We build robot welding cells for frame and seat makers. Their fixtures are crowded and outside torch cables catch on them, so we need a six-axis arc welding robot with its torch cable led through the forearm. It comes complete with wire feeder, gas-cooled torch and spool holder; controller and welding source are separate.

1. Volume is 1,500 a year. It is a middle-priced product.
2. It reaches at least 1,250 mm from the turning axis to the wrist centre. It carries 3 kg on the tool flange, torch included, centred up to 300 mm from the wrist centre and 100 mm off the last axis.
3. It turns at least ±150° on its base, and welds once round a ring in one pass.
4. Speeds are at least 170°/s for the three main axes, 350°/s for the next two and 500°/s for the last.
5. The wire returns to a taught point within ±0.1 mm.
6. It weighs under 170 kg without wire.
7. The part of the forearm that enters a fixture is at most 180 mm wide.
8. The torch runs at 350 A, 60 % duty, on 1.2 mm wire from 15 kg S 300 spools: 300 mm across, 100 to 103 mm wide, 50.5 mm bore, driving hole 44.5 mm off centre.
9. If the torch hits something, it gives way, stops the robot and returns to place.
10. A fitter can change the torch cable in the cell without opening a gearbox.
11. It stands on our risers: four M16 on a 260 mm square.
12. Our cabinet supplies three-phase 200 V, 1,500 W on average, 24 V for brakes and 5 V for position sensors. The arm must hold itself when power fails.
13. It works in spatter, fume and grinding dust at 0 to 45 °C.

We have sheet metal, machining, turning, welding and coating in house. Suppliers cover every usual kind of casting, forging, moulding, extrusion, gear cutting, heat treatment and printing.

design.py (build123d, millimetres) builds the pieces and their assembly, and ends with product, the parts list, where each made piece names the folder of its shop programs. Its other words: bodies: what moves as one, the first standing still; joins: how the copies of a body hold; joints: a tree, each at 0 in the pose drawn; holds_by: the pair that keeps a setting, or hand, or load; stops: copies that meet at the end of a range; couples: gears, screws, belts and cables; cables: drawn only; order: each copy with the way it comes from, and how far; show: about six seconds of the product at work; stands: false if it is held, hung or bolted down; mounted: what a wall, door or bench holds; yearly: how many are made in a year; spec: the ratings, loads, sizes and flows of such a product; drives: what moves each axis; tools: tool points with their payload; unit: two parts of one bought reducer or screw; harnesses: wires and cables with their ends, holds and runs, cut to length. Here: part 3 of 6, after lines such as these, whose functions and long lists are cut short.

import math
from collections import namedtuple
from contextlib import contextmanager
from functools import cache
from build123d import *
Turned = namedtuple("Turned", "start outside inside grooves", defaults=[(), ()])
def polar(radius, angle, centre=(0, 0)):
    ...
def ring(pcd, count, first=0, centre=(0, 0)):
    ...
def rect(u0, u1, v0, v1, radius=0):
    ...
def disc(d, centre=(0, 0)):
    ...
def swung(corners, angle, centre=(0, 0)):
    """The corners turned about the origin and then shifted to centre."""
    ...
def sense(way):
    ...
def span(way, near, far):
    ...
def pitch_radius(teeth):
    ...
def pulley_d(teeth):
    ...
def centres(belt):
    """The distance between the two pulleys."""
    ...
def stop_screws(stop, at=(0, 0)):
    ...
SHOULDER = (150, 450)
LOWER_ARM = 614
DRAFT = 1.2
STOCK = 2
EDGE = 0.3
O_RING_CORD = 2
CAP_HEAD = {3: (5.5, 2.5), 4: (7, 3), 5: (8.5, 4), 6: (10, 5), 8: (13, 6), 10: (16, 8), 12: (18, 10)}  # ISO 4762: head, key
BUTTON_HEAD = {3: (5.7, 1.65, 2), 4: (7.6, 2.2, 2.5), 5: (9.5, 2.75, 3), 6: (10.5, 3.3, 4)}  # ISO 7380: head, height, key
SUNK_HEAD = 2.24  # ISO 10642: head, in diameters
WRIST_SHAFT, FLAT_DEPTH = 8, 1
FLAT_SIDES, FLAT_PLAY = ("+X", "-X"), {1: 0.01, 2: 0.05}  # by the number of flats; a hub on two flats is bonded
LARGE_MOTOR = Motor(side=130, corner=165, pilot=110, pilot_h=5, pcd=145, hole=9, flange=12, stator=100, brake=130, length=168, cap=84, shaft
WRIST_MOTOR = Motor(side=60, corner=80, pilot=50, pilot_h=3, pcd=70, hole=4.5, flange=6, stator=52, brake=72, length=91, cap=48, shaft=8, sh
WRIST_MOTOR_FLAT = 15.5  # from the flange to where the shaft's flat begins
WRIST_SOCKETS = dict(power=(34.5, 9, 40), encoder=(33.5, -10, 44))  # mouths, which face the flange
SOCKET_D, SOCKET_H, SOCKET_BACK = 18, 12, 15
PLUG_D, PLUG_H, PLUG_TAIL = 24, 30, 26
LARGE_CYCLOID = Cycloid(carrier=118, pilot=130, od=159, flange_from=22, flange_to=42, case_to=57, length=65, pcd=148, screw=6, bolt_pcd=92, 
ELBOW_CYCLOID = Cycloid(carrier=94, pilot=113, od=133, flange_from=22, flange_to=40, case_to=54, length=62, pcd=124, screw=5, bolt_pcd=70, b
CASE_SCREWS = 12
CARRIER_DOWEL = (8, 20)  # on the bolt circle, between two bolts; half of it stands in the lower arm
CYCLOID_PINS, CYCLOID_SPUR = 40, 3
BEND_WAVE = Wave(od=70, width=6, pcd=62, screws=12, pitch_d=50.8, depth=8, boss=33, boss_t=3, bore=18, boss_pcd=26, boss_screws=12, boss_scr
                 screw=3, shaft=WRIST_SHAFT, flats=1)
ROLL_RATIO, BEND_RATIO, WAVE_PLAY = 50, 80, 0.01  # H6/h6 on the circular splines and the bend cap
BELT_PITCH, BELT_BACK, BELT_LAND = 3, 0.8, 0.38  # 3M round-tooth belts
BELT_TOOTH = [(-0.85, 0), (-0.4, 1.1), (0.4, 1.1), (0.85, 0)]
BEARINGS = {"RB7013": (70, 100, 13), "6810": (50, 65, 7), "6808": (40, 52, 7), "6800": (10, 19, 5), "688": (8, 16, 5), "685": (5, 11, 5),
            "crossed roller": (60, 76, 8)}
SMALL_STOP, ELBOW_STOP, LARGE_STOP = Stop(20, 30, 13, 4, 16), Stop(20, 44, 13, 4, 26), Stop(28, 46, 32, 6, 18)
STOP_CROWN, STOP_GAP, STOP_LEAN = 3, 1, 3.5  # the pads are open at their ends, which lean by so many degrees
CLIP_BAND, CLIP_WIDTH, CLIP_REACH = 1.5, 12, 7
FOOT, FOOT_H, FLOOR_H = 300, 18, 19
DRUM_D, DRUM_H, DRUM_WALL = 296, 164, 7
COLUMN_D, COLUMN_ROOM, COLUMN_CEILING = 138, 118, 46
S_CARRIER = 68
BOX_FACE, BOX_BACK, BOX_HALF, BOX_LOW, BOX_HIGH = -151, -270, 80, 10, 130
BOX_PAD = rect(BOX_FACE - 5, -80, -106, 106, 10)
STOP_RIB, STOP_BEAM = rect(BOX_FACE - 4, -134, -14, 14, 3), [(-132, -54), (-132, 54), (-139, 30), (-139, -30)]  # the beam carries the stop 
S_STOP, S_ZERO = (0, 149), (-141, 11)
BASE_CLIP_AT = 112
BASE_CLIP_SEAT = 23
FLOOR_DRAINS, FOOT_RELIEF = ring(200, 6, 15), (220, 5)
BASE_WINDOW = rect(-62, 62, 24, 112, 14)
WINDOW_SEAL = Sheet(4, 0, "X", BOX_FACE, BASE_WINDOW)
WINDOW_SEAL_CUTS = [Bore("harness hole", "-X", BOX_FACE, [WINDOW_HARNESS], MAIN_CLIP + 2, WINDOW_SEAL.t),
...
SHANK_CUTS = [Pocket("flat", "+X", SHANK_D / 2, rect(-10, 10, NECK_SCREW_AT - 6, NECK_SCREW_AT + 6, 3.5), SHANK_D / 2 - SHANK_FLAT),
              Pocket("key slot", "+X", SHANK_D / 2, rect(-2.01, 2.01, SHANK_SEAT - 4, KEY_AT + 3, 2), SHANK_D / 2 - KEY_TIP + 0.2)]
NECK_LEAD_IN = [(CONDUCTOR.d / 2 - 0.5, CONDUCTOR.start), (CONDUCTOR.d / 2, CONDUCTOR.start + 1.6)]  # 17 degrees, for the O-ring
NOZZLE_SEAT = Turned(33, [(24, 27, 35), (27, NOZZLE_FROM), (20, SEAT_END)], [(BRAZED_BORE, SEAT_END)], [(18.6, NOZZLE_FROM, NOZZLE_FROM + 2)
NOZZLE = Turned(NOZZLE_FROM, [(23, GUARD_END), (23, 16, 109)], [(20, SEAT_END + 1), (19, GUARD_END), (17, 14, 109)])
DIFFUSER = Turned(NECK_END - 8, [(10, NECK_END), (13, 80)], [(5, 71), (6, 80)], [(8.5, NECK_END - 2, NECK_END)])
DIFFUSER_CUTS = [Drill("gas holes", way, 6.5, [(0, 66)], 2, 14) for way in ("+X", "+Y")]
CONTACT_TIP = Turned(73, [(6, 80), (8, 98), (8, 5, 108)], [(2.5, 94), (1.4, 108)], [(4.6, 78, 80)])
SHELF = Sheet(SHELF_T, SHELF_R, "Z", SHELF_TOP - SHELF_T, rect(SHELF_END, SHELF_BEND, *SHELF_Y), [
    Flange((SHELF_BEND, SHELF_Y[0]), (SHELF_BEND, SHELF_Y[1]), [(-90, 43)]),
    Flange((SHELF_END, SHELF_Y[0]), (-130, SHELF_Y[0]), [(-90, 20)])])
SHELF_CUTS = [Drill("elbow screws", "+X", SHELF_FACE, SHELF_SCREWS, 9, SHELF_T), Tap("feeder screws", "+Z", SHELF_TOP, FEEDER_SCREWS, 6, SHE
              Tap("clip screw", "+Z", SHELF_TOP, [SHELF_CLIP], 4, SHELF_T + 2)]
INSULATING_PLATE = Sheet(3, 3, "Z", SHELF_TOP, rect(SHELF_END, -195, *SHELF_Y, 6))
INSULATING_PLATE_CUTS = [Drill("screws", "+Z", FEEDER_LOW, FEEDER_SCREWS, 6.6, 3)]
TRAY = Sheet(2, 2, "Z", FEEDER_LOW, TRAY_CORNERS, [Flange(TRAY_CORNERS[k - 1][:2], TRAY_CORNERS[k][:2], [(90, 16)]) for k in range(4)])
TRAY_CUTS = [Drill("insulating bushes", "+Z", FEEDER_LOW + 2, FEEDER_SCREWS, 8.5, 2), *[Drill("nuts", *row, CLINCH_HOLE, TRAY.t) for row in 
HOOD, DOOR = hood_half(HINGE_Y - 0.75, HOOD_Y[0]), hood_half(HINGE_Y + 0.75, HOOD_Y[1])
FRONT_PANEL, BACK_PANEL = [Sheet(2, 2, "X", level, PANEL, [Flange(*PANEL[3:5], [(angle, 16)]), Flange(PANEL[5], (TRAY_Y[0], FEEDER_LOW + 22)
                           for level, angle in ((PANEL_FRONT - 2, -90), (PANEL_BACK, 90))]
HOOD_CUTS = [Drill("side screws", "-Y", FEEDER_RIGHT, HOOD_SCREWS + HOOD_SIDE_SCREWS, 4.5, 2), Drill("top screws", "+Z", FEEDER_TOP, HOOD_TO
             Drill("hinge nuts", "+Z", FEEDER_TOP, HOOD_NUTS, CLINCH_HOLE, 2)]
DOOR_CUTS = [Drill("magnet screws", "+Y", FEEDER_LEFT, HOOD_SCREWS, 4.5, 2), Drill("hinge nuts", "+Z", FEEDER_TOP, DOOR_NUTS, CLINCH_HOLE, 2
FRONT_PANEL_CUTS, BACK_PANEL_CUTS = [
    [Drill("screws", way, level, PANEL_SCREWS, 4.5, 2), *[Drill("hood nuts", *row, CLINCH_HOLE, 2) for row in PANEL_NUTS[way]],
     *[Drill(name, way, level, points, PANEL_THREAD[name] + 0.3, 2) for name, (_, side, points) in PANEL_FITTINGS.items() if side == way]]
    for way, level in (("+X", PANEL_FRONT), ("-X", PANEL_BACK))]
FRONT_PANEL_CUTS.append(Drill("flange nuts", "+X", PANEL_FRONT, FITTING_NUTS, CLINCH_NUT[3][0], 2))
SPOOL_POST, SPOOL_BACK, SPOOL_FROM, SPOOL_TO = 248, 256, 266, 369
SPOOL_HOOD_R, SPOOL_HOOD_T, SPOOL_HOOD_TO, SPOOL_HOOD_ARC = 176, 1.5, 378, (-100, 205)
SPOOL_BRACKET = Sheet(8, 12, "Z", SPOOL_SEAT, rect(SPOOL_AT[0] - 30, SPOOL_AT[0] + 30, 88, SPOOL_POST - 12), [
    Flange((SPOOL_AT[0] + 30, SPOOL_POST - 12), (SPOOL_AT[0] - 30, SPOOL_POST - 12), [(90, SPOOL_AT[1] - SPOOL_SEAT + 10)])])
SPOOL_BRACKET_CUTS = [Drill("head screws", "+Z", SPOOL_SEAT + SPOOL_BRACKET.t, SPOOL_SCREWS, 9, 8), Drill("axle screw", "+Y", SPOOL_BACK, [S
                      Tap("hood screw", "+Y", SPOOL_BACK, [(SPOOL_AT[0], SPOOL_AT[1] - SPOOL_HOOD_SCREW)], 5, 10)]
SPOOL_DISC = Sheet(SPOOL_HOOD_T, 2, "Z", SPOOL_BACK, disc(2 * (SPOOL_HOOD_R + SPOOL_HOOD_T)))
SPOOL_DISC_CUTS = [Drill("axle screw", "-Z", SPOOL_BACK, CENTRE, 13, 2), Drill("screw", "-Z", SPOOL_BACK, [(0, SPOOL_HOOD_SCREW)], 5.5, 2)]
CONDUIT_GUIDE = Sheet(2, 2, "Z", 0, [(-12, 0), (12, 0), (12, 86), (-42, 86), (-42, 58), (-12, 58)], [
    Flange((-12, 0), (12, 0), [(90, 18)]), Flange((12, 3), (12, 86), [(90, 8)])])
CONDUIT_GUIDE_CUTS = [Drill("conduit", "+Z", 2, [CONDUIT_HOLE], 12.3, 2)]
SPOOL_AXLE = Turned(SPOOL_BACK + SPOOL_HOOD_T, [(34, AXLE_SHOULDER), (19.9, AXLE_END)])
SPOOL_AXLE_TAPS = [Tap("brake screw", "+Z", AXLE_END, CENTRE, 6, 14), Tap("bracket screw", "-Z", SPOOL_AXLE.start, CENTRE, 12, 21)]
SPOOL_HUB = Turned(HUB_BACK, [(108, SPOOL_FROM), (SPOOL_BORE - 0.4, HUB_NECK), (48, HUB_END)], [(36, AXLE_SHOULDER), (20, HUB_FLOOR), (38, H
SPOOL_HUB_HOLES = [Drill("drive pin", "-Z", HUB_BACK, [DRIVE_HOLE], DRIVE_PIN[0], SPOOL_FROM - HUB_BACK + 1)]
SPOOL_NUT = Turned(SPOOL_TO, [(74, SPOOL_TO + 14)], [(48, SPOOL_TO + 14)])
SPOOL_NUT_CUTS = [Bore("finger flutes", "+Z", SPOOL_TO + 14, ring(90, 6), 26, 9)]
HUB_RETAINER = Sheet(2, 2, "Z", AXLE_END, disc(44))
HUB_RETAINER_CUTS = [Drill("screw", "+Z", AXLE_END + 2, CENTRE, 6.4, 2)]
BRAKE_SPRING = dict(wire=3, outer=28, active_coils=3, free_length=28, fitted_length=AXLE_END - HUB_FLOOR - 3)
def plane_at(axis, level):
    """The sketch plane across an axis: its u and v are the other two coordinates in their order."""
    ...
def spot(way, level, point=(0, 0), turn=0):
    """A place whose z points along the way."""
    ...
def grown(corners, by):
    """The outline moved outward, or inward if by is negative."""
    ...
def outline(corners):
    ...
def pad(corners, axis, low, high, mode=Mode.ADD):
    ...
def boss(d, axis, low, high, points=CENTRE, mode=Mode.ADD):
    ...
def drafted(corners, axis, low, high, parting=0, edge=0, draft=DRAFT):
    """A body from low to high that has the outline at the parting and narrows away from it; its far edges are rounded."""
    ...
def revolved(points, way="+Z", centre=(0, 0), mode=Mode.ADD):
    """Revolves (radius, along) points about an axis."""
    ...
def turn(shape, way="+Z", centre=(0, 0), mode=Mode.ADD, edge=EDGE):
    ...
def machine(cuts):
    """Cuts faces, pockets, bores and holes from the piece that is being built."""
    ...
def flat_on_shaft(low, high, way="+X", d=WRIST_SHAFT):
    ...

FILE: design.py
def flatted_bore(low, high, flats=1, d=WRIST_SHAFT):
    with BuildSketch(Plane.XY.offset(low)) as bore:
        Circle(d / 2 + 0.01)
        with PolarLocations(d / 2 - FLAT_DEPTH + FLAT_PLAY[flats], flats):
            Rectangle(4, d, align=(Align.MIN, Align.CENTER), mode=Mode.SUBTRACT)
    extrude(bore.sketch, amount=high - low, mode=Mode.SUBTRACT)


def folds_of(sheet, face=None):
    """Each fold: where its bend begins, where its leg begins (x outward, y along the bend), angle, leg and width."""
    face = plane_at(sheet.axis, sheet.level).location if face is None else face
    for flange in sheet.flanges:
        along = Vector(flange.end) - Vector(flange.start)
        root = face * Pos(*flange.start) * Rot(0, 0, math.degrees(math.atan2(along.Y, along.X)) - 90)
        for angle, length in flange.folds:
            pivot = sheet.t + sheet.radius if angle > 0 else -sheet.radius
            leg = root * Pos(0, 0, pivot) * Rot(0, -angle, 0) * Pos(0, 0, -pivot)
            yield root, leg, pivot, angle, length, along.length
            root = leg * Pos(length, 0, 0)
        yield from folds_of(sheet._replace(flanges=flange.lips), leg)


def fold(sheet):
    base = plane_at(sheet.axis, sheet.level)
    extrude(base * Face(outline(sheet.corners)), amount=sheet.t, dir=base.z_dir)
    for root, leg, pivot, angle, length, width in folds_of(sheet):
        hinge = Plane(root * Pos(0, 0, pivot))
        revolve(root * (Plane.YZ * Face(outline(rect(0, width, 0, sheet.t)))), Axis(hinge.origin, hinge.y_dir * -angle), abs(angle))
        extrude(leg * Face(outline(rect(0, length, 0, width))), amount=sheet.t, dir=Plane(leg).z_dir)


def tooth_half_angle(module, teeth, backlash, radius):
    """Half the angle that an involute tooth of 20 degrees fills at a radius."""
    def involute(r):
        angle = math.acos(min(module * teeth / 2 * math.cos(math.radians(20)) / r, 1))
        return math.tan(angle) - angle
    return math.degrees((math.pi / 2 - backlash / module) / teeth + involute(module * teeth / 2) - involute(radius))


def spur_teeth(teeth, low, high):
    pitch = SPUR_MODULE * teeth / 2
    root, tip = pitch - 1.25 * SPUR_MODULE, pitch + 1.2 * SPUR_MODULE
    foot = max(root, pitch * math.cos(math.radians(20)))
    flanks = [[polar(r, s * (180 / teeth - tooth_half_angle(SPUR_MODULE, teeth, SPUR_BACKLASH, r))) for r in (root, foot, (2 * foot + tip) / 3, tip)] for s in (-1, 1)]
    with BuildSketch() as space:
        with BuildLine():
            for flank in flanks:
                ThreePointArc(*flank[1:])
                if foot > root:
                    Line(*flank[:2])
            Line(flanks[0][0], flanks[1][0])
            Line(flanks[0][-1], flanks[1][-1])
        make_face()
    with BuildSketch(Plane.XY.offset(low)) as spaces:
        with PolarLocations(0, teeth, 180 / teeth):
            add(space.sketch)
    extrude(spaces.sketch, amount=high - low, mode=Mode.SUBTRACT)


def bevel_point(teeth, mate, height, share=1):
    """Radius and distance from the apex, at a height over the pitch cone and a share of the way from the apex to the heel."""
    cone = math.atan2(teeth, mate)
    return share * (BEVEL_MODULE * teeth / 2 + height * math.cos(cone)), share * (BEVEL_MODULE * mate / 2 - height * math.sin(cone))


def bevel_blank(teeth, mate, behind, inside=()):
    toe = bevel_point(teeth, mate, BEVEL_MODULE, 1 - 2 * BEVEL_FACE / (BEVEL_MODULE * math.hypot(teeth, mate)))
    tip, root = bevel_point(teeth, mate, BEVEL_MODULE, 0.98), bevel_point(teeth, mate, -1.3 * BEVEL_MODULE)
    return Turned(toe[1], [(2 * toe[0], 2 * tip[0], tip[1]), (2 * tip[0], tip[1] + 0.4), (2 * tip[0], 2 * root[0], root[1]), *behind], inside)


def bevel_space(teeth, mate):
    """One tooth space, toward +x: the involute of the back cone, narrowing to the apex."""
    virtual = teeth / math.cos(math.atan2(teeth, mate))
    pitch = BEVEL_MODULE * virtual / 2
    sections = []
    for share in (0.62, 1.12):
        flank = [polar(r, 180 / virtual - tooth_half_angle(BEVEL_MODULE, virtual, BEVEL_BACKLASH, r)) for r in (pitch + BEVEL_MODULE * h for h in (-1.2, -0.6, 0, 0.6, 1.3))]
        sides = [[Vector(x, s * max(share * v, BEVEL_ROOT_GAP / 2), z) for u, v in flank for x, z in [bevel_point(teeth, mate, u - pitch, share)]] for s in (-1, 1)]
        sections.append(Wire([Edge.make_spline(sides[0]), Edge.make_line(sides[0][-1], sides[1][-1]), Edge.make_spline(sides[1][::-1]), Edge.make_line(sides[1][0], sides[0][0])]))
    return Solid.make_loft(sections, ruled=True)


def bevel_teeth(teeth, mate):
    space = bevel_space(teeth, mate)
    with PolarLocations(0, teeth):
        add(space, mode=Mode.SUBTRACT)


def pulley_grooves(teeth, low, high):
    with BuildSketch(Plane.XY.offset(low)) as grooves:
        with PolarLocations(pulley_d(teeth) / 2 - GROOVE_DEPTH + GROOVE_WIDTH, teeth):
            SlotOverall(2 * GROOVE_WIDTH, GROOVE_WIDTH)
    extrude(grooves.sketch, amount=high - low, mode=Mode.SUBTRACT)


def sharp_edges(part, least=25):
    """The edges at which two faces meet at an angle."""
    faces = {}
    for face in part.faces():
        for edge in face.edges():
            faces.setdefault(edge, []).append(face)
    return [edge for edge, pair in faces.items() if len(pair) == 2 and pair[0].normal_at(edge @ 0.5).get_angle(pair[1].normal_at(edge @ 0.5)) > least]


# ---- Castings

def stop_block(stop, half, low, high, longer=0):
    """A block with drafted cheeks and leaning ends."""
    foot = stop.length / 2 + longer
    top = foot - (high + 1) * math.tan(math.radians(STOP_LEAN))
    with BuildPart() as block:
        add(drafted(rect(-half, half, -foot - 5, foot + 5), "Z", low, high, edge=1))
        pad([(-foot, 0), (foot, 0), (top, high + 1), (-top, high + 1)], "X", -half - 1, half + 1, Mode.INTERSECT)
    return block.part


def stop_nose(stop, longer=0):
    return stop_block(stop, stop.width / 2, 0, stop.height, longer)


@cache
def base_casting():
    with BuildPart() as base:
        add(drafted(rect(-FOOT / 2, FOOT / 2, -FOOT / 2, FOOT / 2, 8), "Z", -STOCK, FOOT_H, -STOCK, 2))
        add(drafted(disc(DRUM_D), "Z", FOOT_H - 4, DRUM_H + STOCK))
        add(drafted(BOX_PAD, "Z", -STOCK, BOX_HIGH + 4, -STOCK, 3))
        add(drafted(disc(DRUM_D - 2 * DRUM_WALL - 7), "Z", FLOOR_H, DRUM_H + 4, DRUM_H + 4, 8), mode=Mode.SUBTRACT)
        add(drafted(STOP_RIB, "Z", BOX_HIGH, DRUM_H + STOCK, BOX_HIGH))
        add(drafted(STOP_BEAM, "Z", BASE_WINDOW[2][1] - 8, DRUM_H + STOCK, BASE_WINDOW[2][1] - 8))
        pad(rect(-110, 110, -5, 170), "X", BOX_FACE - 10, BOX_FACE, Mode.SUBTRACT)
        add(spot("-X", BOX_FACE, S_STOP) * stop_nose(SMALL_STOP))
        pad(BASE_WINDOW, "X", BOX_FACE, BOX_FACE + 34, Mode.SUBTRACT)
        add(drafted(disc(COLUMN_D), "Z", 0, S_CARRIER + 3, 0, 3))
        add(drafted(swung(rect(84, 128, -11, 11, 8), BASE_CLIP_AT), "Z", 0, BASE_CLIP_SEAT))
        add(drafted(disc(FOOT_RELIEF[0]), "Z", -4, FOOT_RELIEF[1], -4, 3), mode=Mode.SUBTRACT)
        add(drafted(disc(COLUMN_ROOM), "Z", -4, COLUMN_CEILING, -4, 3), mode=Mode.SUBTRACT)
    return base.part


def make_base():
    with BuildPart() as base:
        add(base_casting())
        machine([BASE_DRAINS, *BASE_CUTS, *BASE_HOLES])
    return base.part


def head_body(wall):
    """The head above its skirt, or with a wall the room inside it."""
    with BuildPart() as body:
        add(drafted(grown(HEAD_SIDE, -wall), "Y", HEAD_RIGHT - 5, HEAD_LEFT + 5))
        pad(grown(HEAD_FRONT, -wall), "X", -200, 300, Mode.INTERSECT)
        if not wall:
            fillet([e for e in sharp_edges(body.part) if e.center().Z > HEAD_FLOOR], HEAD_EDGE)
        revolve(Plane.YZ * Face(outline(grown(HEAD_FLARE, -wall))) & Plane.YZ * Face(outline(rect(0, 300, 0, 600))), Axis.Z, mode=Mode.INTERSECT)
    return body.part


@cache
def head_outside():
    with BuildPart() as skirt:
        boss(SKIRT_D, "Z", SKIRT_LOW - 1, SKIRT_HIGH + 1)
        add(drafted(rect(-200, 200, SKIRT_LOW, SKIRT_HIGH), "Y", -200, 200), mode=Mode.INTERSECT)
    with BuildPart() as head:
        boss(NECK_D, "Z", S_FACE - 5, HEAD_FLOOR - 2)
        add(drafted(rect(-200, 200, S_FACE - 4, 200), "Y", -200, 200), mode=Mode.INTERSECT)
        add(skirt.part)
        add(head_body(0))
        for low, high in EYE_LUGS_Y:
            add(drafted(EYE_LUG, "Y", low, high))
        add(drafted(BACK_STOP, "Y", *BACK_STOP_Y))
        for corners, low, high in SKIRT_BOSSES:
            add(drafted(corners, "Y", low, high))
        add(drafted(grown(ACCESS, 1), "Y", HEAD_LEFT - 12, ACCESS_FACE + STOCK, HEAD_LEFT - 12))
        add(drafted(NIPPLE_BOSS, "Y", -22, 4))
        add(drafted(HEAD_MARK, "Y", *HEAD_MARK_Y))
        add(drafted(SPOOL_PAD, "Y", 70, 142))
        add(drafted(LUG_RELIEF, "Y", HEAD_RIGHT - 2, LUG_RELIEF_Y, HEAD_RIGHT - 2, 3), mode=Mode.SUBTRACT)
    return head.part


@cache
def head_room():
    with BuildPart() as room:
        add(head_body(HEAD_WALL))
        pad(rect(-200, 200, -200, 200), "Z", 100, HEAD_FLOOR, Mode.SUBTRACT)
        add(drafted(S_WELL, "Y", *S_WELL_Y))
        add(drafted(disc(222, SHOULDER), "Y", -90, 160), mode=Mode.SUBTRACT)
        pad(grown(L_POCKET, 8), "Y", -2, 160, Mode.SUBTRACT)
        pad(L_CABLE_WAY, "Y", *L_CABLE_WAY_Y)
        for screw_at in ring(LARGE_MOTOR.pcd, 4, -45)[:2]:
            pad(swung(DRIVER_FLUTE, 0, screw_at), "Z", 370, 530)
        pad(grown(LUG_RELIEF, HEAD_WALL), "Y", HEAD_RIGHT, LUG_RELIEF_Y + HEAD_WALL, Mode.SUBTRACT)
        add(drafted(BACK_STOP, "Y", *BACK_STOP_Y), mode=Mode.SUBTRACT)
        add(drafted(L_POCKET, "Y", L_MOTOR + STOCK, HEAD_LEFT + 2, HEAD_LEFT + 2, 4))
        pad(ACCESS_OPENING, "Y", HEAD_LEFT - 20, ACCESS_FACE + STOCK)
        for way, level, centre in (("+Z", S_CARRIER, (0, 0)), ("+Y", L_CARRIER, SHOULDER)):
            add(spot(way, level, centre) * plain(REDUCER_ROOM))
    return room.part

def make_head():
    with BuildPart() as head:
        add(head_outside())
        add(head_room(), mode=Mode.SUBTRACT)
        machine([*HEAD_HOLES, *HEAD_CUTS, *HEAD_LAST_HOLES])
    return head.part


@cache
def lower_arm_outside():
    with BuildPart() as arm:
        add(drafted(ARM_SIDE, "Y", ARM_OUTER - 4, U_CARRIER + 4, ARM_PARTING))
        pad(ARM_FRONT, "X", -100, 100, Mode.INTERSECT)
        fillet(sharp_edges(arm.part), ARM_EDGE)
        add(drafted(disc(LARGE_CYCLOID.carrier + 16), "Y", ARM_PARTING, L_CARRIER + 3, ARM_PARTING))
        add(drafted(disc(ELBOW_CYCLOID.carrier + 14, (0, LOWER_ARM)), "Y", ARM_PARTING, U_CARRIER + 3, ARM_PARTING))
        add(drafted(GATE_PAD, "Y", *GATE_PAD_Y, ARM_PARTING))
        for rib in ARM_MARKS:
            add(drafted(rib[0], "Y", *rib[1:], ARM_PARTING))
        for cell in ARM_CELLS:
            add(drafted(cell, "Y", ARM_CELL_FLOOR, -96, -96, 2), mode=Mode.SUBTRACT)
        for stop, at, foot, plinth in ARM_STOPS:
            add(drafted(swung(plinth, 0, at), "Y", ARM_PARTING, foot, ARM_PARTING))
            add(spot("+Y", foot, at) * stop_nose(stop))
    return arm.part


@cache
def lower_arm_room():
    with BuildPart() as room:
        add(drafted(ARM_CHANNEL, "Y", ARM_OUTER - 1, ARM_CHANNEL_FLOOR, ARM_OUTER - 1, 4))
        pad(rect(*ARM_RAILS, *ARM_ROOF), "Y", ARM_OUTER - 1, ARM_OUTER + ARM_ROOF_T, Mode.SUBTRACT)
    return room.part


def make_lower_arm():
    with BuildPart() as arm:
        add(lower_arm_outside())
        add(lower_arm_room(), mode=Mode.SUBTRACT)
        machine(ARM_CUTS + ARM_DRAINS)
    return arm.part


def bulge(wall):
    """The case of the roll motor's pulley, or with a wall the room inside it."""
    with BuildPart() as case:
        pad(grown(BULGE, -wall), "X", BULGE_BACK - 8, BULGE_FRONT + 12)
        add(drafted(rect(0, BULGE_FRONT + 2 - wall, -200, 50), "Y", 0, 200), mode=Mode.INTERSECT)
        fillet(case.faces().sort_by(Axis.X)[-1].edges().sort_by(Axis.Y)[1:], BULGE_EDGE - wall)
    return case.part


def motor_bay():
    with BuildPart() as bay:
        pad(MOTOR_BAY, "X", 0, BULGE_BACK)
        add(drafted(rect(-20, BULGE_BACK - STOCK, -260, 40), "Y", 0, 150, 150), mode=Mode.INTERSECT)
    return bay.part


@cache
def elbow_outside():
    with BuildPart() as elbow:
        turn(BARREL, "+X", edge=0)
        add(drafted(rect(BARREL_BACK - 4, BARREL_FRONT + 4, -100, 100), "Y", -100, 100), mode=Mode.INTERSECT)
        add(drafted(TOP_PAD, "Y", -51, 51, edge=2))
        add(drafted(APRON, "Y", -APRON_HALF, APRON_HALF, edge=4))
        add(bulge(0))
        pad(grown(BELT_CASE, 5), "X", BULGE_BACK - 8, BELT_CASE_FRONT + 5)
        add(motor_bay(), mode=Mode.SUBTRACT)
        add(drafted(ELBOW_LUG, "Y", U_CARRIER + ELBOW_CYCLOID.flange_to - STOCK, U_MOTOR + STOCK, edge=2))
        add(drafted(ZERO_BOSS, "Y", ZERO_BOSS_FACE, U_MOTOR))
        add(drafted(grown(SIDE_BOX, 2), "Y", SIDE_BOX_FACE - STOCK, -20))
    return elbow.part


@cache
def elbow_room():
    with BuildPart() as room:
        pad(APRON_ROOM, "Y", 9 - APRON_HALF, APRON_HALF - 9)
        add(bulge(BULGE_WALL))
        pad(BELT_CASE, "X", BULGE_BACK, BELT_CASE_FRONT)
        pad(SIDE_BOX_OPENING, "Y", SIDE_BOX_FACE - STOCK, -40)
        pad(grown(MOTOR_BAY, BULGE_WALL), "X", 0, BULGE_BACK + BULGE_WALL, Mode.SUBTRACT)
        for y, z in ROLL_PLATE_SCREWS:
            pad(swung(rect(y - 6, y + 6, *sorted((z - math.copysign(6, z), 1.5 * z)), 5), 0, ROLL_MOTOR_AT), "X", BULGE_BACK, BULGE_BACK + 14, Mode.SUBTRACT)
        boss(SPLINE_HOUSE[0], "X", SPLINE_HOUSE[1], BARREL_FRONT, mode=Mode.SUBTRACT)
        turn(BARREL_ROOM, "+X", edge=0)
        turn(LUG_ROOM, "+Y", U_AXIS, edge=0)
    return room.part


def make_elbow_housing():
    with BuildPart() as elbow:
        add(elbow_outside())
        add(elbow_room(), mode=Mode.SUBTRACT)
        machine(ELBOW_CUTS + ELBOW_HOLES)
    return elbow.part


@cache
def fork_outside():
    with BuildPart() as fork:
        turn(FORK_FLANGE, "+X", edge=0)
        add(drafted(rect(FORK_HUB - 3, 0, -100, 100), "Y", -FORK_RIM + 0.5, FORK_RIM - 0.5), mode=Mode.INTERSECT)
        for way, side in FORK_SIDES.items():
            add(drafted(grown(side, FORK_RIM * math.tan(math.radians(DRAFT))), "Y", *span(way, 0, FORK_RIM + STOCK)))
        add(drafted(GUSSET, "Y", -GUSSET_HALF, GUSSET_HALF, edge=3))
        add(drafted(disc(24, GUSSET_PLUG), "Y", 20, GUSSET_HALF + 4, edge=1.5))
    return fork.part


@cache
def fork_gap():
    with BuildPart() as gap:
        pad(FORK_GAP, "Z", -120, 90)
        pad(CABLE_CHANNEL, "X", CHANNEL_BACK, -230)
        pad(grown(HARNESS_COVER, 3), "Z", CHANNEL_FLOOR, HARNESS_SEAT + STOCK, Mode.SUBTRACT)
        for x, y, side in PRONG_FACES:
            pad(rect(x, 90, *sorted((y, y + side * STOCK))), "Z", -120, 90, Mode.SUBTRACT)
    return gap.part


@cache
def fork_room():
    """The motor house and the belt case in each prong."""
    far, ledge = FORK_RIM + STOCK, MOTOR_SEAT - STOCK
    with BuildPart() as room:
        for way, side in FORK_SIDES.items():
            pad(grown(side, -FORK_WALL), "Y", *span(way, 0, far))
            boss(13, "Y", *span(way, 0, far), COVER_SCREWS[way], Mode.SUBTRACT)
        pad(grown(FORK_GAP, FORK_WALL), "Z", -120, 90, Mode.SUBTRACT)
        pad(grown(CABLE_CHANNEL, FORK_WALL), "X", -480, -230, Mode.SUBTRACT)
        for low, high in ((-480, MOTOR_HOUSE[0]), (MOTOR_HOUSE[1], -246)):
            pad(rect(low, high, -120, 90), "Y", -ledge, ledge, Mode.SUBTRACT)
        for (x, z), side in ((BEND_PLATE_SCREWS[0], -1), (TWIST_PLATE_SCREWS[0], 1)):
            pad(rect(x - 6, x + 6, z - 6, 20, 5), "Y", *sorted((side * ledge, side * (MOTOR_SEAT - 14))), Mode.SUBTRACT)
        for way, at, half in PLATE_PADS:
            pad(swung(rect(-5, 5, -half, half, 4), 0, at), "Y", *span(way, ledge, MOTOR_SEAT + STOCK), Mode.SUBTRACT)
        boss(BEND_WAVE.od + 16, "Y", -far, far, mode=Mode.SUBTRACT)
        boss(42, "Y", -far, far)
    return room.part


def make_fork():
    with BuildPart() as fork:
        add(fork_outside())
        add(fork_gap(), mode=Mode.SUBTRACT)
        add(fork_room(), mode=Mode.SUBTRACT)
        machine(FORK_CUTS + PRONG_CUTS + FORK_HOLES)
    return fork.part


@cache
def cover_casting(way):
    side, rim, top = FORK_SIDES[way], sense(way) * COVER_RIM, sense(way) * COVER_FACE
    with BuildPart() as room:
        add(drafted(grown(side, -COVER_WALL - 0.5), "Y", *span(way, COVER_RIM, COVER_FACE - COVER_WALL), rim, COVER_EDGE - COVER_WALL, 6))
        with Locations(*[spot(way, rim, p) for p in COVER_SCREWS[way]]):
            Cone(7, 7.8, COVER_FACE - COVER_RIM, align=(Align.CENTER, Align.CENTER, Align.MIN), mode=Mode.SUBTRACT)
    with BuildPart() as cover:
        add(drafted(side, "Y", *span(way, COVER_RIM, COVER_FACE), rim, COVER_EDGE, 6))
        add(room.part, mode=Mode.SUBTRACT)
        for x, z, opening in COVER_NOTCHES[way]:
            add(drafted(swung(rect(-4.8, 16, -4.8, 4.8, 4.5), opening, (x, z)), "Y", *span(way, COVER_SEAT, COVER_FACE), top, draft=3), mode=Mode.SUBTRACT)
    return cover.part, room.part


def make_left_cover():
    with BuildPart() as cover:
        add(cover_casting("+Y")[0])
        machine(COVER_CUTS["+Y"])
    return cover.part


def make_right_cover():
    with BuildPart() as cover:
        add(cover_casting("-Y")[0])
        machine(COVER_CUTS["-Y"])
    return cover.part


@cache
def yoke_casting():
    with BuildPart() as yoke:
        turn(YOKE_HEAD, "-Z", T_AXIS, edge=0)
        pad(PINION_HOUSE, "Z", -YOKE_FACE, -YOKE_TOP - 1)
        pad(GEAR_COVER, "Z", -YOKE_FACE - 4, 2 - YOKE_FACE)
        pad(rect(50, 81, -32, 32, 4), "Z", -YOKE_FACE, 18 - YOKE_FACE)
        boss(11, "Z", -YOKE_FACE, 16 - YOKE_FACE, GEAR_COVER_SCREWS[3:])
        add(drafted(rect(-100, 100, -YOKE_FACE - 3.5, 0), "Y", -100, 100), mode=Mode.INTERSECT)
        boss(SHAFT_TUBE_D, "Z", -YOKE_TOP - 4, -10, [SHAFT_AXIS])
        boss(SHAFT_TUBE_D - 9, "Z", 0, YOKE_CAP_AT, [SHAFT_AXIS])
        add(drafted(LEFT_EAR_SIDE, "Y", LEFT_EAR[0], LEFT_EAR[1] + STOCK, SHAFT_AXIS[1], 3))
        add(drafted(disc(EAR_BOSS_D), "Y", EAR_BOSS_FACE, SHAFT_AXIS[1], SHAFT_AXIS[1], 3))
        add(drafted(RIGHT_EAR_SIDE, "Y", RIGHT_EAR[0] - STOCK, RIGHT_EAR[1], sum(RIGHT_EAR) / 2, 2.5))
        add(drafted(GUIDE_BAR, "X", *GUIDE_BAR_X, sum(GUIDE_BAR_X) / 2, 2))
        turn(YOKE_ROOM, "-Z", T_AXIS, Mode.SUBTRACT, 0)
    return yoke.part


def make_yoke():
    with BuildPart() as yoke:
        add(yoke_casting())
        machine(YOKE_CUTS + YOKE_HOLES)
    return yoke.part


# ---- Sheet metal

def make_connector_box():
    with BuildPart() as box:
        fold(BOX)
        machine(BOX_CUTS)
    return box.part


def make_box_lid():
    with BuildPart() as lid:
        fold(LID)
        machine(LID_CUTS)
    return lid.part


def make_access_plate():
    with BuildPart() as plate:
        fold(ACCESS_PLATE)
        machine(ACCESS_PLATE_CUTS)
    return plate.part


def make_elbow_cover():
    with BuildPart() as cover:
        fold(SIDE_COVER)
        machine(SIDE_COVER_CUTS)
    return cover.part


def make_motor_plate():
    with BuildPart() as plate:
        fold(MOTOR_PLATE)
        machine(MOTOR_PLATE_CUTS)
    return plate.part


def make_roll_motor_plate():
    with BuildPart() as plate:
        fold(ROLL_PLATE)
        machine(ROLL_PLATE_CUTS)
    return plate.part


def make_pulley_flange():
    with BuildPart() as flange:
        fold(PULLEY_FLANGE)
        machine(PULLEY_FLANGE_CUTS)
    return flange.part


def make_flange_retainer():
    with BuildPart() as retainer:
        fold(FLANGE_RETAINER)
        machine(FLANGE_RETAINER_CUTS)
    return retainer.part


def make_feeder_shelf():
    with BuildPart() as shelf:
        fold(SHELF)
        machine(SHELF_CUTS)
    return shelf.part


def make_insulating_plate():
    with BuildPart() as plate:
        fold(INSULATING_PLATE)
        machine(INSULATING_PLATE_CUTS)
    return plate.part


def make_feeder_tray():
    with BuildPart() as tray:
        fold(TRAY)
        machine(TRAY_CUTS)
    return tray.part


def make_feeder_hood():
    with BuildPart() as hood:
        fold(HOOD)
        machine(HOOD_CUTS)
    return hood.part


def make_feeder_door():
    with BuildPart() as door:
        fold(DOOR)
        machine(DOOR_CUTS)
    return door.part


def make_front_panel():
    with BuildPart() as panel:
        fold(FRONT_PANEL)
        machine(FRONT_PANEL_CUTS)
    return panel.part


def make_back_panel():
    with BuildPart() as panel:
        fold(BACK_PANEL)
        machine(BACK_PANEL_CUTS)
    return panel.part


def make_hose_stay():
    with BuildPart() as stay:
        fold(HOSE_STAY)
        machine(HOSE_STAY_CUTS)
    return stay.part


def make_spool_bracket():
    with BuildPart() as bracket:
        fold(SPOOL_BRACKET)
        machine(SPOOL_BRACKET_CUTS)
    return bracket.part


def make_spool_disc():
    with BuildPart() as back:
        fold(SPOOL_DISC)
        machine(SPOOL_DISC_CUTS)
    return back.part


def make_conduit_guide():
    with BuildPart() as guide:
        fold(CONDUIT_GUIDE)
        machine(CONDUIT_GUIDE_CUTS)
    return guide.part


def make_hub_retainer():
    with BuildPart() as retainer:
        fold(HUB_RETAINER)
        machine(HUB_RETAINER_CUTS)
    return retainer.part


def make_spool_hood():
    with BuildPart() as hood:
        with BuildSketch(Plane.XZ):
            add(Face(outline(rect(SPOOL_HOOD_R, SPOOL_HOOD_R + SPOOL_HOOD_T, SPOOL_BACK + SPOOL_HOOD_T, SPOOL_HOOD_TO))))
        revolve(axis=Axis.Z, revolution_arc=SPOOL_HOOD_ARC[1] - SPOOL_HOOD_ARC[0])
    return hood.part


def cover_gasket(way):
    with BuildPart() as gasket:
        pad(FORK_SIDES[way], "Z", 0, GASKET_T)
        with BuildSketch():
            add(Face(outline(grown(FORK_SIDES[way], -FORK_WALL))))
            with Locations(*COVER_SCREWS[way]):
                Circle(5.5, mode=Mode.SUBTRACT)
                Circle(2.25)
        extrude(amount=GASKET_T, both=True, mode=Mode.SUBTRACT)
    return gasket.part


def make_left_gasket():
    return cover_gasket("+Y")


def make_right_gasket():
    return cover_gasket("-Y")


def make_encoder_board():
    with BuildPart() as board:
        pad(rect(-BOARD[0] / 2, BOARD[0] / 2, -BOARD[1] / 2, BOARD[1] / 2), "Z", 0, BOARD[2])
        boss(3.2, "Z", 0, BOARD[2], BOARD_HOLES, Mode.SUBTRACT)
    return board.part


# ---- Turned and milled pieces

def make_roll_retainer():
    with BuildPart() as retainer:
        turn(ROLL_RETAINER)
        machine(ROLL_RETAINER_CUTS)
    return retainer.part


def make_roll_hub():
    with BuildPart() as hub:
        turn(ROLL_HUB)
        boss(HUB_GROOVE_D, "Z", *HUB_GROOVE[1:], mode=Mode.SUBTRACT)
        machine(ROLL_HUB_CUTS)
    return hub.part


def roll_sleeve_flats():
    return [flat_on_shaft(low, high, way, d) for low, high, d in ROLL_SLEEVE_FLATS for way in FLAT_SIDES]


def make_roll_sleeve():
    with BuildPart() as sleeve:
        turn(ROLL_SLEEVE)
        machine(roll_sleeve_flats())
    return sleeve.part

def make_roll_cap():
    with BuildPart() as cap:
        turn(ROLL_CAP)
        machine(ROLL_CAP_CUTS)
    return cap.part


def make_roll_cover():
    with BuildPart() as cover:
        turn(ROLL_COVER)
        machine(ROLL_COVER_CUTS)
    return cover.part


def make_guard_tube():
    with BuildPart() as tube:
        turn(GUARD_TUBE)
        machine(GUARD_TUBE_CUTS)
    return tube.part


def make_right_trunnion():
    with BuildPart() as trunnion:
        turn(RIGHT_TRUNNION)
        machine(RIGHT_TRUNNION_CUTS)
    return trunnion.part


def make_left_trunnion():
    with BuildPart() as trunnion:
        turn(LEFT_TRUNNION)
        machine(LEFT_TRUNNION_CUTS)
    return trunnion.part


def make_bend_cap():
    with BuildPart() as cap:
        turn(BEND_CAP)
        machine(BEND_CAP_CUTS)
    return cap.part


def make_spindle_sleeve():
    with BuildPart() as sleeve:
        turn(SLEEVE)
        machine(SLEEVE_CUTS)
    return sleeve.part


def make_torch_adapter():
    with BuildPart() as adapter:
        turn(ADAPTER)
        machine(ADAPTER_CUTS + ADAPTER_HOLES)
    return adapter.part


def make_torch_mount():
    with BuildPart() as mount:
        turn(MOUNT)
        machine(MOUNT_CUTS)
    return mount.part


def make_seat_ring():
    with BuildPart() as seats:
        turn(SEAT_RING)
        machine(SEAT_RING_CUTS)
    return seats.part


def make_torch_holder():
    with BuildPart() as holder:
        turn(HOLDER)
        machine(HOLDER_CUTS)
    return holder.part


def make_spring_ring():
    with BuildPart() as seat:
        turn(SPRING_RING)
        machine(SPRING_RING_HOLES)
    return seat.part


def make_neck_shank():
    with BuildPart() as shank:
        turn(SHANK)
        machine(SHANK_CUTS)
    return shank.part


def make_nozzle_seat():
    with BuildPart() as seat:
        turn(NOZZLE_SEAT)
    return seat.part


def make_gas_nozzle():
    with BuildPart() as nozzle:
        turn(NOZZLE)
    return nozzle.part


def make_gas_diffuser():
    with BuildPart() as diffuser:
        turn(DIFFUSER)
        machine(DIFFUSER_CUTS)
    return diffuser.part


def make_contact_tip():
    with BuildPart() as tip:
        turn(CONTACT_TIP)
    return tip.part


def make_spool_hub():
    with BuildPart() as hub:
        turn(SPOOL_HUB)
        machine(SPOOL_HUB_HOLES)
    return hub.part


def make_spool_nut():
    with BuildPart() as nut:
        turn(SPOOL_NUT)
        machine(SPOOL_NUT_CUTS)
    return nut.part


def make_spool_axle():
    with BuildPart() as axle:
        turn(SPOOL_AXLE)
        machine(SPOOL_AXLE_TAPS)
    return axle.part


def make_bend_shaft():
    with BuildPart() as shaft:
        turn(BEND_SHAFT)
        machine([BEND_SHAFT_TAP, *[flat_on_shaft(*flat) for flat in BEND_SHAFT_FLATS]])
    return shaft.part


def make_twist_shaft():
    with BuildPart() as shaft:
        turn(TWIST_SHAFT)
        spur_teeth(SPUR_PINION, SPUR_FROM - 1, SPUR_TO + 1)
        machine([TWIST_SHAFT_TAP, flat_on_shaft(WHEEL_WEB - 3, WHEEL_BACK)])
    return shaft.part


def make_flange_spindle():
    with BuildPart() as spindle:
        turn(SPINDLE)
        machine(SPINDLE_CUTS)
        spur_teeth(SPUR_WHEEL, SPUR_FROM, SPUR_TO)
    return spindle.part


def pinion_blank():
    return bevel_blank(BEVEL_PINION, BEVEL_WHEEL, [(10.6, PINION_BACK), (8, PINION_END)])


def pinion_flats():
    return [flat_on_shaft(PINION_FLAT, PINION_END + 3, way) for way in FLAT_SIDES]


def wheel_blank():
    return bevel_blank(BEVEL_WHEEL, BEVEL_PINION, [(11, WHEEL_BACK)], [(18, WHEEL_WEB), (6, WHEEL_BACK - 1.5), (6, 9, WHEEL_BACK)])


def make_bevel_pinion():
    with BuildPart() as pinion:
        turn(pinion_blank(), edge=0)
        machine([PINION_TAP, *pinion_flats()])
        bevel_teeth(BEVEL_PINION, BEVEL_WHEEL)
    return pinion.part


def make_bevel_wheel():
    with BuildPart() as wheel:
        turn(wheel_blank(), edge=0)
        flatted_bore(WHEEL_WEB, WHEEL_BACK)
        bevel_teeth(BEVEL_WHEEL, BEVEL_PINION)
    return wheel.part


def pulley(shape):
    with BuildPart() as wheel:
        turn(shape.blank, edge=0)
        flatted_bore(shape.blank.start, shape.grooves[1], shape.flats, shape.shaft)
        pulley_grooves(shape.teeth, *shape.grooves)
    return wheel.part


def make_roll_pulley():
    return pulley(ROLL_PULLEY)


def make_roll_motor_pulley():
    return pulley(ROLL_MOTOR_PULLEY)


def make_bend_pulley():
    return pulley(BEND_PULLEY)


def make_twist_motor_pulley():
    return pulley(TWIST_MOTOR_PULLEY)


def make_twist_pulley():
    return pulley(TWIST_PULLEY)


def make_gear_cover():
    with BuildPart() as cover:
        pad(GEAR_COVER, "Z", -YOKE_FACE - GEAR_COVER_T, -YOKE_FACE)
        machine(GEAR_COVER_CUTS)
    return cover.part


def make_harness_cover():
    with BuildPart() as cover:
        pad(HARNESS_COVER, "Z", HARNESS_SEAT, HARNESS_COVER_TOP)
        chamfer(cover.faces().sort_by(Axis.Z)[-1].edges(), HARNESS_COVER_EDGE)
        machine(HARNESS_COVER_CUTS)
    return cover.part


def make_hose_bracket():
    with BuildPart() as bracket:
        pad(HOSE_BRACKET, "Z", 0, HOSE_BRACKET_T)
        machine(HOSE_BRACKET_CUTS)
    return bracket.part


def neck_tube(tube):
    with BuildPart() as bent:
        with BuildLine(Plane.XZ):
            FilletPolyline((0, tube.start), (0, NECK_CORNER), polar(tube.end, 90 + NECK_ANGLE, (0, NECK_CORNER)), radius=NECK_R)
        with BuildSketch(Plane.XY.offset(tube.start)):
            Circle(tube.d / 2)
            Circle(tube.d / 2 - tube.wall, mode=Mode.SUBTRACT)
        sweep()
    return bent.part


def make_neck_jacket():
    return neck_tube(JACKET)


def make_torch_neck():
    with BuildPart() as neck:
        add(neck_tube(CONDUCTOR))
        revolved([*NECK_LEAD_IN, (CONDUCTOR.d, NECK_LEAD_IN[1][1]), (CONDUCTOR.d, CONDUCTOR.start)], mode=Mode.SUBTRACT)
        with Locations(Pos(0, 0, NECK_CORNER) * Rot(0, -NECK_ANGLE, 0) * Pos(0, 0, NECK_END)):
            Hole(DIFFUSER.outside[0][0] / 2, NECK_TAP)
    return neck.part


# ---- Rubber

def stop_pad_block(stop):
    return stop_block(stop, stop.width / 2 + stop.cheek, STOP_GAP, stop.height + STOP_CROWN)


def stop_pad(stop):
    with BuildPart() as cap:
        add(stop_pad_block(stop))
        add(stop_nose(stop, 5), mode=Mode.SUBTRACT)
        boss(6.4, "Z", stop.height, stop.height + STOP_CROWN, stop_screws(stop), Mode.SUBTRACT)
    return cap.part


def make_stop_pad():
    return stop_pad(SMALL_STOP)


def make_elbow_stop_pad():
    return stop_pad(ELBOW_STOP)


def make_shoulder_stop_pad():
    return stop_pad(LARGE_STOP)


def make_window_seal():
    with BuildPart() as seal:
        fold(WINDOW_SEAL)
        machine(WINDOW_SEAL_CUTS)
    return seal.part


def make_holder_wiper():
    with BuildPart() as wiper:
        fold(WIPER)
        machine(WIPER_CUTS)
    return wiper.part


# ---- Bought parts

def hex_socket(key, top, depth):
    with BuildSketch(Plane.XY.offset(top)) as socket:
        RegularPolygon(key / 2, 6, major_radius=False)
    extrude(socket.sketch, amount=-depth, mode=Mode.SUBTRACT)


def cap_screw(d, length):
    head, key = CAP_HEAD[d]
    with BuildPart() as screw:
        revolved([(0, -length), (0.38 * d, -length), (d / 2, 0.12 * d - length), (d / 2, 0), (head / 2, 0), (head / 2, 0.9 * d), (head / 2 - 0.08 * d, d), (0, d)])
        hex_socket(key, d, 0.55 * d)
    return screw.part


def button_screw(d, length):
    head, height, key = BUTTON_HEAD[d]
    with BuildPart() as screw:
        revolved([(0, -length), (0.38 * d, -length), (d / 2, 0.12 * d - length), (d / 2, 0), (head / 2, 0), (head / 2, 0.2 * height), (0.3 * head, height, 0.3 * d), (0, height)])
        hex_socket(key, height, 0.6 * height)
    return screw.part


def sunk_screw(d, length):
    head = SUNK_HEAD * d / 2
    with BuildPart() as screw:
        revolved([(0, -length), (0.38 * d, -length), (d / 2, 0.12 * d - length), (d / 2, d / 2 - head), (head, 0), (0, 0)])
        hex_socket(BUTTON_HEAD[d][2], 0, 0.4 * d)
    return screw.part


def set_screw(d, length):
    with BuildPart() as screw:
        revolved([(0, -length), (0.4 * d, -length), (d / 2, 0.1 * d - length), (d / 2, 0), (0, 0)])
        hex_socket(d / 2, 0, 0.39 * length)
    return screw.part


def plain(shape, edge=0):
    with BuildPart() as part:
        turn(shape, edge=edge)
    return part.part


def washer(bore, outside, thickness):
    return plain(Turned(0, [(outside, thickness)], [(bore, thickness)]))


def wave_washer(bore, outside, strip, height):
    """Its crests are drawn flat and its flanks straight"""
    rise = height - strip
    under = [(share * outside, z) for share, z in ((-0.6, 0), (-0.4, 0), (-0.1, rise), (0.1, rise), (0.4, 0), (0.6, 0))]
    with BuildPart() as spring:
        add(washer(bore, outside, height))
        pad(under + [(x, z + strip) for x, z in under[::-1]], "Y", -outside, outside, Mode.INTERSECT)
    return spring.part


def sunk_washer(bore, outside, thickness):
    mouth = 3 * SUNK_HEAD
    return plain(Turned(0, [(outside, thickness)], [(bore, thickness - (mouth - bore) / 2), (bore, mouth, thickness)]))


def dowel(d, length):
    return plain(Turned(0, [(d, length)]), 0.4)


def make_crash_spring():
    return washer(CRASH_SPRING["outer"] - 2 * CRASH_SPRING["wire"], CRASH_SPRING["outer"], CRASH_SPRING["fitted_length"])


def make_brake_spring():
    return washer(BRAKE_SPRING["outer"] - 2 * BRAKE_SPRING["wire"], BRAKE_SPRING["outer"], BRAKE_SPRING["fitted_length"])


def bearing_ring(size, inner, track=0):
    """One ring; the outer one carries the seals and the row of balls, which runs so deep in the inner ring's track."""
    bore, outside, width = BEARINGS[size]
    split = bore + 0.32 * (outside - bore)
    with BuildPart() as race:
        turn(Turned(0, [(split, width)], [(bore, width)]) if inner else Turned(0, [(outside, width)], [(split + 0.06, width)]), edge=0 if inner else EDGE)
        if track:
            play = 0.03 * inner
            revolved(rect(split / 2 - track - play, split / 2 + 1, width / 3 - play, 2 * width / 3 + play), mode=Mode.SUBTRACT if inner else Mode.ADD)
    return race.part


def lip_seal(bore, outside, width):
    lip, rim = bore / 2, outside / 2
    with BuildPart() as seal:
        revolved([(rim, 0), (rim, width), (lip + 1, width), (lip, 1.5), (lip, 1), (lip + 1.8, 1), (lip + 2.2, width - 1.5), (rim - 1.5, width - 1.5), (rim - 1.5, 0)])
    return seal.part


def o_ring(bore, thick=O_RING_CORD):
    with BuildPart() as cord:
        Torus((bore + thick) / 2, thick / 2)
    return cord.part


def motor_body(motor, low, high):
    with BuildSketch(Plane.XY.offset(low)) as section:
        Rectangle(motor.side, motor.side)
        Circle(motor.pcd / 2 + 1.5, mode=Mode.INTERSECT)
        with PolarLocations(motor.pcd / 2, 4, 45):
            Circle(1.1 * motor.hole, mode=Mode.SUBTRACT)
    extrude(section.sketch, amount=high - low)


def socket_places(motor):
    """Where the power and the encoder socket of a main motor stand on it."""
    return spot("+X", motor.side / 2, (0, motor.stator - SOCKET_BACK)), spot("+X", motor.cap / 2, (0, motor.length - SOCKET_BACK))


def motor_socket(motor, which):
    if motor.key:
        with Locations(socket_places(motor)[which == "encoder"]):
            Box(24, 24, 6)
            Cylinder(SOCKET_D / 2, SOCKET_H, align=(Align.CENTER, Align.CENTER, Align.MIN))
    else:
        x, y, z = WRIST_SOCKETS[which]
        pad(rect(motor.side / 2 - 1, 2 * x - motor.side / 2, y - 8, y + 8), "Z", z, z + 8)


def motor_stator(motor):
    with BuildPart() as stator:
        with BuildSketch():
            Rectangle(motor.side, motor.side)
            Circle(motor.corner / 2, mode=Mode.INTERSECT)
            with PolarLocations(motor.pcd / 2, 4, 45):
                Circle(motor.hole / 2, mode=Mode.SUBTRACT)
        extrude(amount=motor.flange)
        boss(motor.pilot - 0.02, "Z", -motor.pilot_h, 0)
        motor_body(motor, motor.flange, motor.stator)
        for which in WRIST_SOCKETS if motor == WRIST_MOTOR else ["power"] * bool(motor.key):
            motor_socket(motor, which)
        boss(motor.side / 2 + 1, "Z", motor.flange + 2, motor.stator - 6, mode=Mode.SUBTRACT)
        boss(motor.shaft + 1.06, "Z", -motor.pilot_h, motor.stator, mode=Mode.SUBTRACT)
    return stator.part


def motor_brake(motor):
    with BuildPart() as brake:
        motor_body(motor, motor.stator, motor.brake)
        chamfer(brake.faces().sort_by(Axis.Z)[-1].edges() + brake.faces().sort_by(Axis.Z)[0].edges(), 0.8)
        boss(0.6 * motor.side + 2, "Z", motor.stator, motor.stator + 5, mode=Mode.SUBTRACT)
        boss(motor.shaft + 1.06, "Z", motor.stator, motor.brake, mode=Mode.SUBTRACT)
    return brake.part


def motor_encoder(motor):
    with BuildPart() as encoder:
        boss(motor.cap, "Z", motor.brake, motor.length)
        fillet(encoder.edges().sort_by(Axis.Z)[-1], 4)
        if motor.key:
            motor_socket(motor, "encoder")
        boss(motor.cap / 2 + 4, "Z", motor.brake, motor.brake + 10, mode=Mode.SUBTRACT)
    return encoder.part


def square_encoder(motor):
    with BuildPart() as encoder:
        with BuildSketch(Plane.XY.offset(motor.brake)) as section:
            Rectangle(motor.cap, motor.cap)
            chamfer(section.vertices(), motor.cap / 4)
        extrude(amount=motor.length - motor.brake)
        chamfer(encoder.faces().sort_by(Axis.Z)[-1].edges(), 1)
        boss(motor.cap / 2 + 4, "Z", motor.brake, motor.brake + 10, mode=Mode.SUBTRACT)
    return encoder.part


def motor_rotor(motor, flat=WRIST_MOTOR_FLAT):
    """Shaft, magnet drum, brake disc and code disc."""
    journal = motor.shaft + 1
    with BuildPart() as rotor:
        turn(Turned(-motor.shaft_l, [(motor.shaft, -motor.pilot_h), (journal, motor.flange + 2.1), (motor.side / 2, motor.stator - 6.1), (journal, motor.stator + 0.5),
                                     (0.6 * motor.side, motor.stator + 4.5), (journal, motor.brake + 5), (motor.cap / 2, motor.brake + 7)]), edge=0)
        if motor.key:
            pad(rect(0, (motor.shaft + motor.key) / 2 - 0.5, -motor.key / 2, motor.key / 2), "Z", 2 - motor.shaft_l, -motor.pilot_h - 4)
        else:
            machine([flat_on_shaft(-motor.shaft_l - 3, -flat, d=motor.shaft)])
        boss(motor_end_screw(motor), "Z", -motor.shaft_l, 14 - motor.shaft_l, mode=Mode.SUBTRACT)
    return rotor.part


def motor_end_screw(motor):
    return max(motor.key - 1, 3)


def motor_plug():
    """Angled round plug; the cable leaves toward +x."""
    with BuildPart() as plug:
        turn(Turned(3, [(PLUG_D, SOCKET_H + 2), (PLUG_D - 4, PLUG_H)]), edge=1)
        turn(Turned(0, [(15, PLUG_TAIL - 9), (17, PLUG_TAIL)]), "+X", (0, PLUG_H - 9), edge=0)
        boss(SOCKET_D, "Z", 3, SOCKET_H + 1, mode=Mode.SUBTRACT)
    return plug.part


def cycloid_case(gear):
    with BuildPart() as case:
        turn(Turned(5, [(gear.pilot - 0.02, gear.flange_from), (gear.od, gear.flange_to), (gear.pilot - 0.02, gear.case_to)],
                    [(gear.carrier + 0.06, gear.flange_from), (gear.carrier + 12, gear.flange_to), (gear.carrier + 0.06, gear.case_to)]))
        boss(1.1 * gear.screw, "Z", gear.flange_from, gear.flange_to, ring(gear.pcd, CASE_SCREWS), Mode.SUBTRACT)
        boss(5, "Z", gear.flange_from, gear.flange_to, ring(gear.carrier + 12, CYCLOID_PINS, 4.5))
    return case.part


def cycloid_carrier(gear):
    """Output flange with the two cycloid discs and the three spur gears, drawn without their teeth."""
    orbit = (1 + CYCLOID_SPUR) * gear.teeth
    middle = (gear.flange_from + gear.flange_to) / 2
    with BuildPart() as carrier:
        turn(Turned(0, [(gear.carrier - 0.02, gear.flange_from + 0.1), (gear.carrier + 6.5, middle - 0.5), (gear.carrier - 20, middle + 0.5), (gear.carrier + 6.5, gear.flange_to - 0.1),
                        (gear.carrier - 0.02, gear.length - 8)], [(24, gear.length - 8)]))
        boss(CYCLOID_SPUR * gear.teeth - 2.5, "Z", gear.length - 8, gear.length - 1, ring(orbit, 3))
        boss(gear.bolt, "Z", 0, 22, ring(gear.bolt_pcd, 6), Mode.SUBTRACT)
        boss(CARRIER_DOWEL[0], "Z", 0, CARRIER_DOWEL[1] / 2, [(0, gear.bolt_pcd / 2)], Mode.SUBTRACT)
    return carrier.part


def cycloid_input(gear, motor):
    floor, mouth, tip = gear.motor_at - motor.shaft_l, gear.motor_at - motor.pilot_h - 2, gear.length - 9
    with BuildPart() as pinion:
        turn(Turned(tip, [(gear.teeth + 2, gear.length), (motor.shaft + 11, mouth)], [(1.1 * motor_end_screw(motor), floor), (motor.shaft + 0.02, mouth)]), edge=0)
        pad(rect(0, (motor.shaft + motor.key) / 2 - 0.2, -motor.key / 2, motor.key / 2), "Z", floor, mouth, Mode.SUBTRACT)
        with BuildSketch(Plane.XY.offset(tip)):
            with PolarLocations(gear.teeth / 2, gear.teeth):
                Polygon((-1.25, -0.45), (1.2, -1.4), (1.2, 1.4), (-1.25, 0.45), align=None)
        extrude(amount=8.5, mode=Mode.SUBTRACT)
    return pinion.part


def circular_spline(wave):
    with BuildPart() as spline:
        turn(Turned(0, [(wave.od - WAVE_PLAY, wave.width)], [(wave.pitch_d + 0.1, wave.width)]))
        boss(wave.screw + 0.5, "Z", 0, wave.width, ring(wave.pcd, wave.screws), Mode.SUBTRACT)
    return spline.part


def flexspline(wave):
    r, low = wave.pitch_d / 2 - 0.15, -wave.depth
    with BuildPart() as cup:
        revolved([(wave.bore / 2, low), (wave.boss / 2, low), (wave.boss / 2, low + 0.5), (r, low + 0.5, 1.6), (r, wave.width), (r - 0.7, wave.width), (r - 0.7, low + 1.2, 0.9),
                  (wave.boss / 2, low + 1.2), (wave.boss / 2, low + wave.boss_t), (wave.bore / 2, low + wave.boss_t)])
        boss(wave.boss_screw + 0.5, "Z", low, low + wave.boss_t, ring(wave.boss_pcd, wave.boss_screws), Mode.SUBTRACT)
    return cup.part


def wave_generator(wave):
    with BuildPart() as cam:
        boss(wave.pitch_d - 1.9, "Z", 0.5, wave.width - 0.5)
        boss(wave.hub + 9, "Z", 3.5, wave.width, mode=Mode.SUBTRACT)
        revolved(rect(wave.pitch_d / 2 - 5, wave.pitch_d / 2 - 2.5, wave.width - 1.5, wave.width), mode=Mode.SUBTRACT)
        boss(wave.hub, "Z", wave.hub_from, wave.hub_to)
        flatted_bore(min(wave.hub_from, 0), wave.hub_to, wave.flats, wave.shaft)
    return cam.part


def belt_point(belt, s, height):
    """The point s along the belt, clockwise from where it leaves the driven pulley, and so far outside the pitch line."""
    big, small, apart = pitch_radius(belt["driven"]), pitch_radius(belt["motor"]), centres(belt)
    lean = math.asin((big - small) / apart)
    run, wrap = apart * math.cos(lean), small * (math.pi - 2 * lean)
    s %= belt["teeth"] * BELT_PITCH
    if s < run + wrap:
        angle, back = math.pi / 2 - lean - max(s - run, 0) / small, min(s - run, 0)
        centre, radius = apart, small + height
    else:
        angle, back = lean - math.pi / 2 - max(s - 2 * run - wrap, 0) / big, min(s - 2 * run - wrap, 0)
        centre, radius = 0, big + height
    return centre + radius * math.cos(angle) + back * math.sin(angle), radius * math.sin(angle) - back * math.cos(angle)


def first_tooth(belt, driven_turn):
    """How far along the belt a tooth lies when the driven pulley is turned so against the line of centres."""
    x, y = belt_point(belt, 0, 0)
    return pitch_radius(belt["driven"]) * (math.atan2(y, x) - math.radians(driven_turn)) % BELT_PITCH


def motor_pulley_turn(belt, driven_turn):
    x, y = belt_point(belt, first_tooth(belt, driven_turn) + BELT_PITCH * round(centres(belt) / BELT_PITCH + 3), 0)
    return math.degrees(math.atan2(y, x - centres(belt)))


def timing_belt(belt, driven_turn):
    start, apart = first_tooth(belt, driven_turn), centres(belt)
    teeth = [belt_point(belt, start + k * BELT_PITCH + u, -BELT_LAND - depth) for k in range(belt["teeth"]) for u, depth in BELT_TOOTH]
    run = math.sqrt(apart ** 2 - pitch_radius(belt["driven"] - belt["motor"]) ** 2)
    (x0, y0), (x1, y1) = belt_point(belt, 0, BELT_BACK), belt_point(belt, run, BELT_BACK)
    with BuildPart() as loop:
        with BuildLine() as back:
            Line((x0, y0), (x1, y1))
            ThreePointArc((x1, y1), (apart + pitch_radius(belt["motor"]) + BELT_BACK, 0), (x1, -y1))
            Line((x1, -y1), (x0, -y0))
            ThreePointArc((x0, -y0), (-pitch_radius(belt["driven"]) - BELT_BACK, 0), (x0, y0))
        extrude(Pos(0, 0, -belt["width"] / 2) * Face(back.wire(), [Wire.make_polygon(teeth)]), amount=belt["width"], dir=(0, 0, 1))
    return loop.part


def clip_centre(d):
    return d / 2 + CLIP_REACH, 0, d / 2 + CLIP_BAND


def p_clip(d, screw):
    x, _, z = clip_centre(d)
    with BuildPart() as clip:
        boss(d + 2 * CLIP_BAND, "Y", -CLIP_WIDTH / 2, CLIP_WIDTH / 2, [(x, z)])
        pad(rect(-5, x, -CLIP_WIDTH / 2, CLIP_WIDTH / 2), "Z", 0, 2)
        boss(d, "Y", -CLIP_WIDTH, CLIP_WIDTH, [(x, z)], Mode.SUBTRACT)
        boss(screw + 0.5, "Z", 0, 2, mode=Mode.SUBTRACT)
    return clip.part
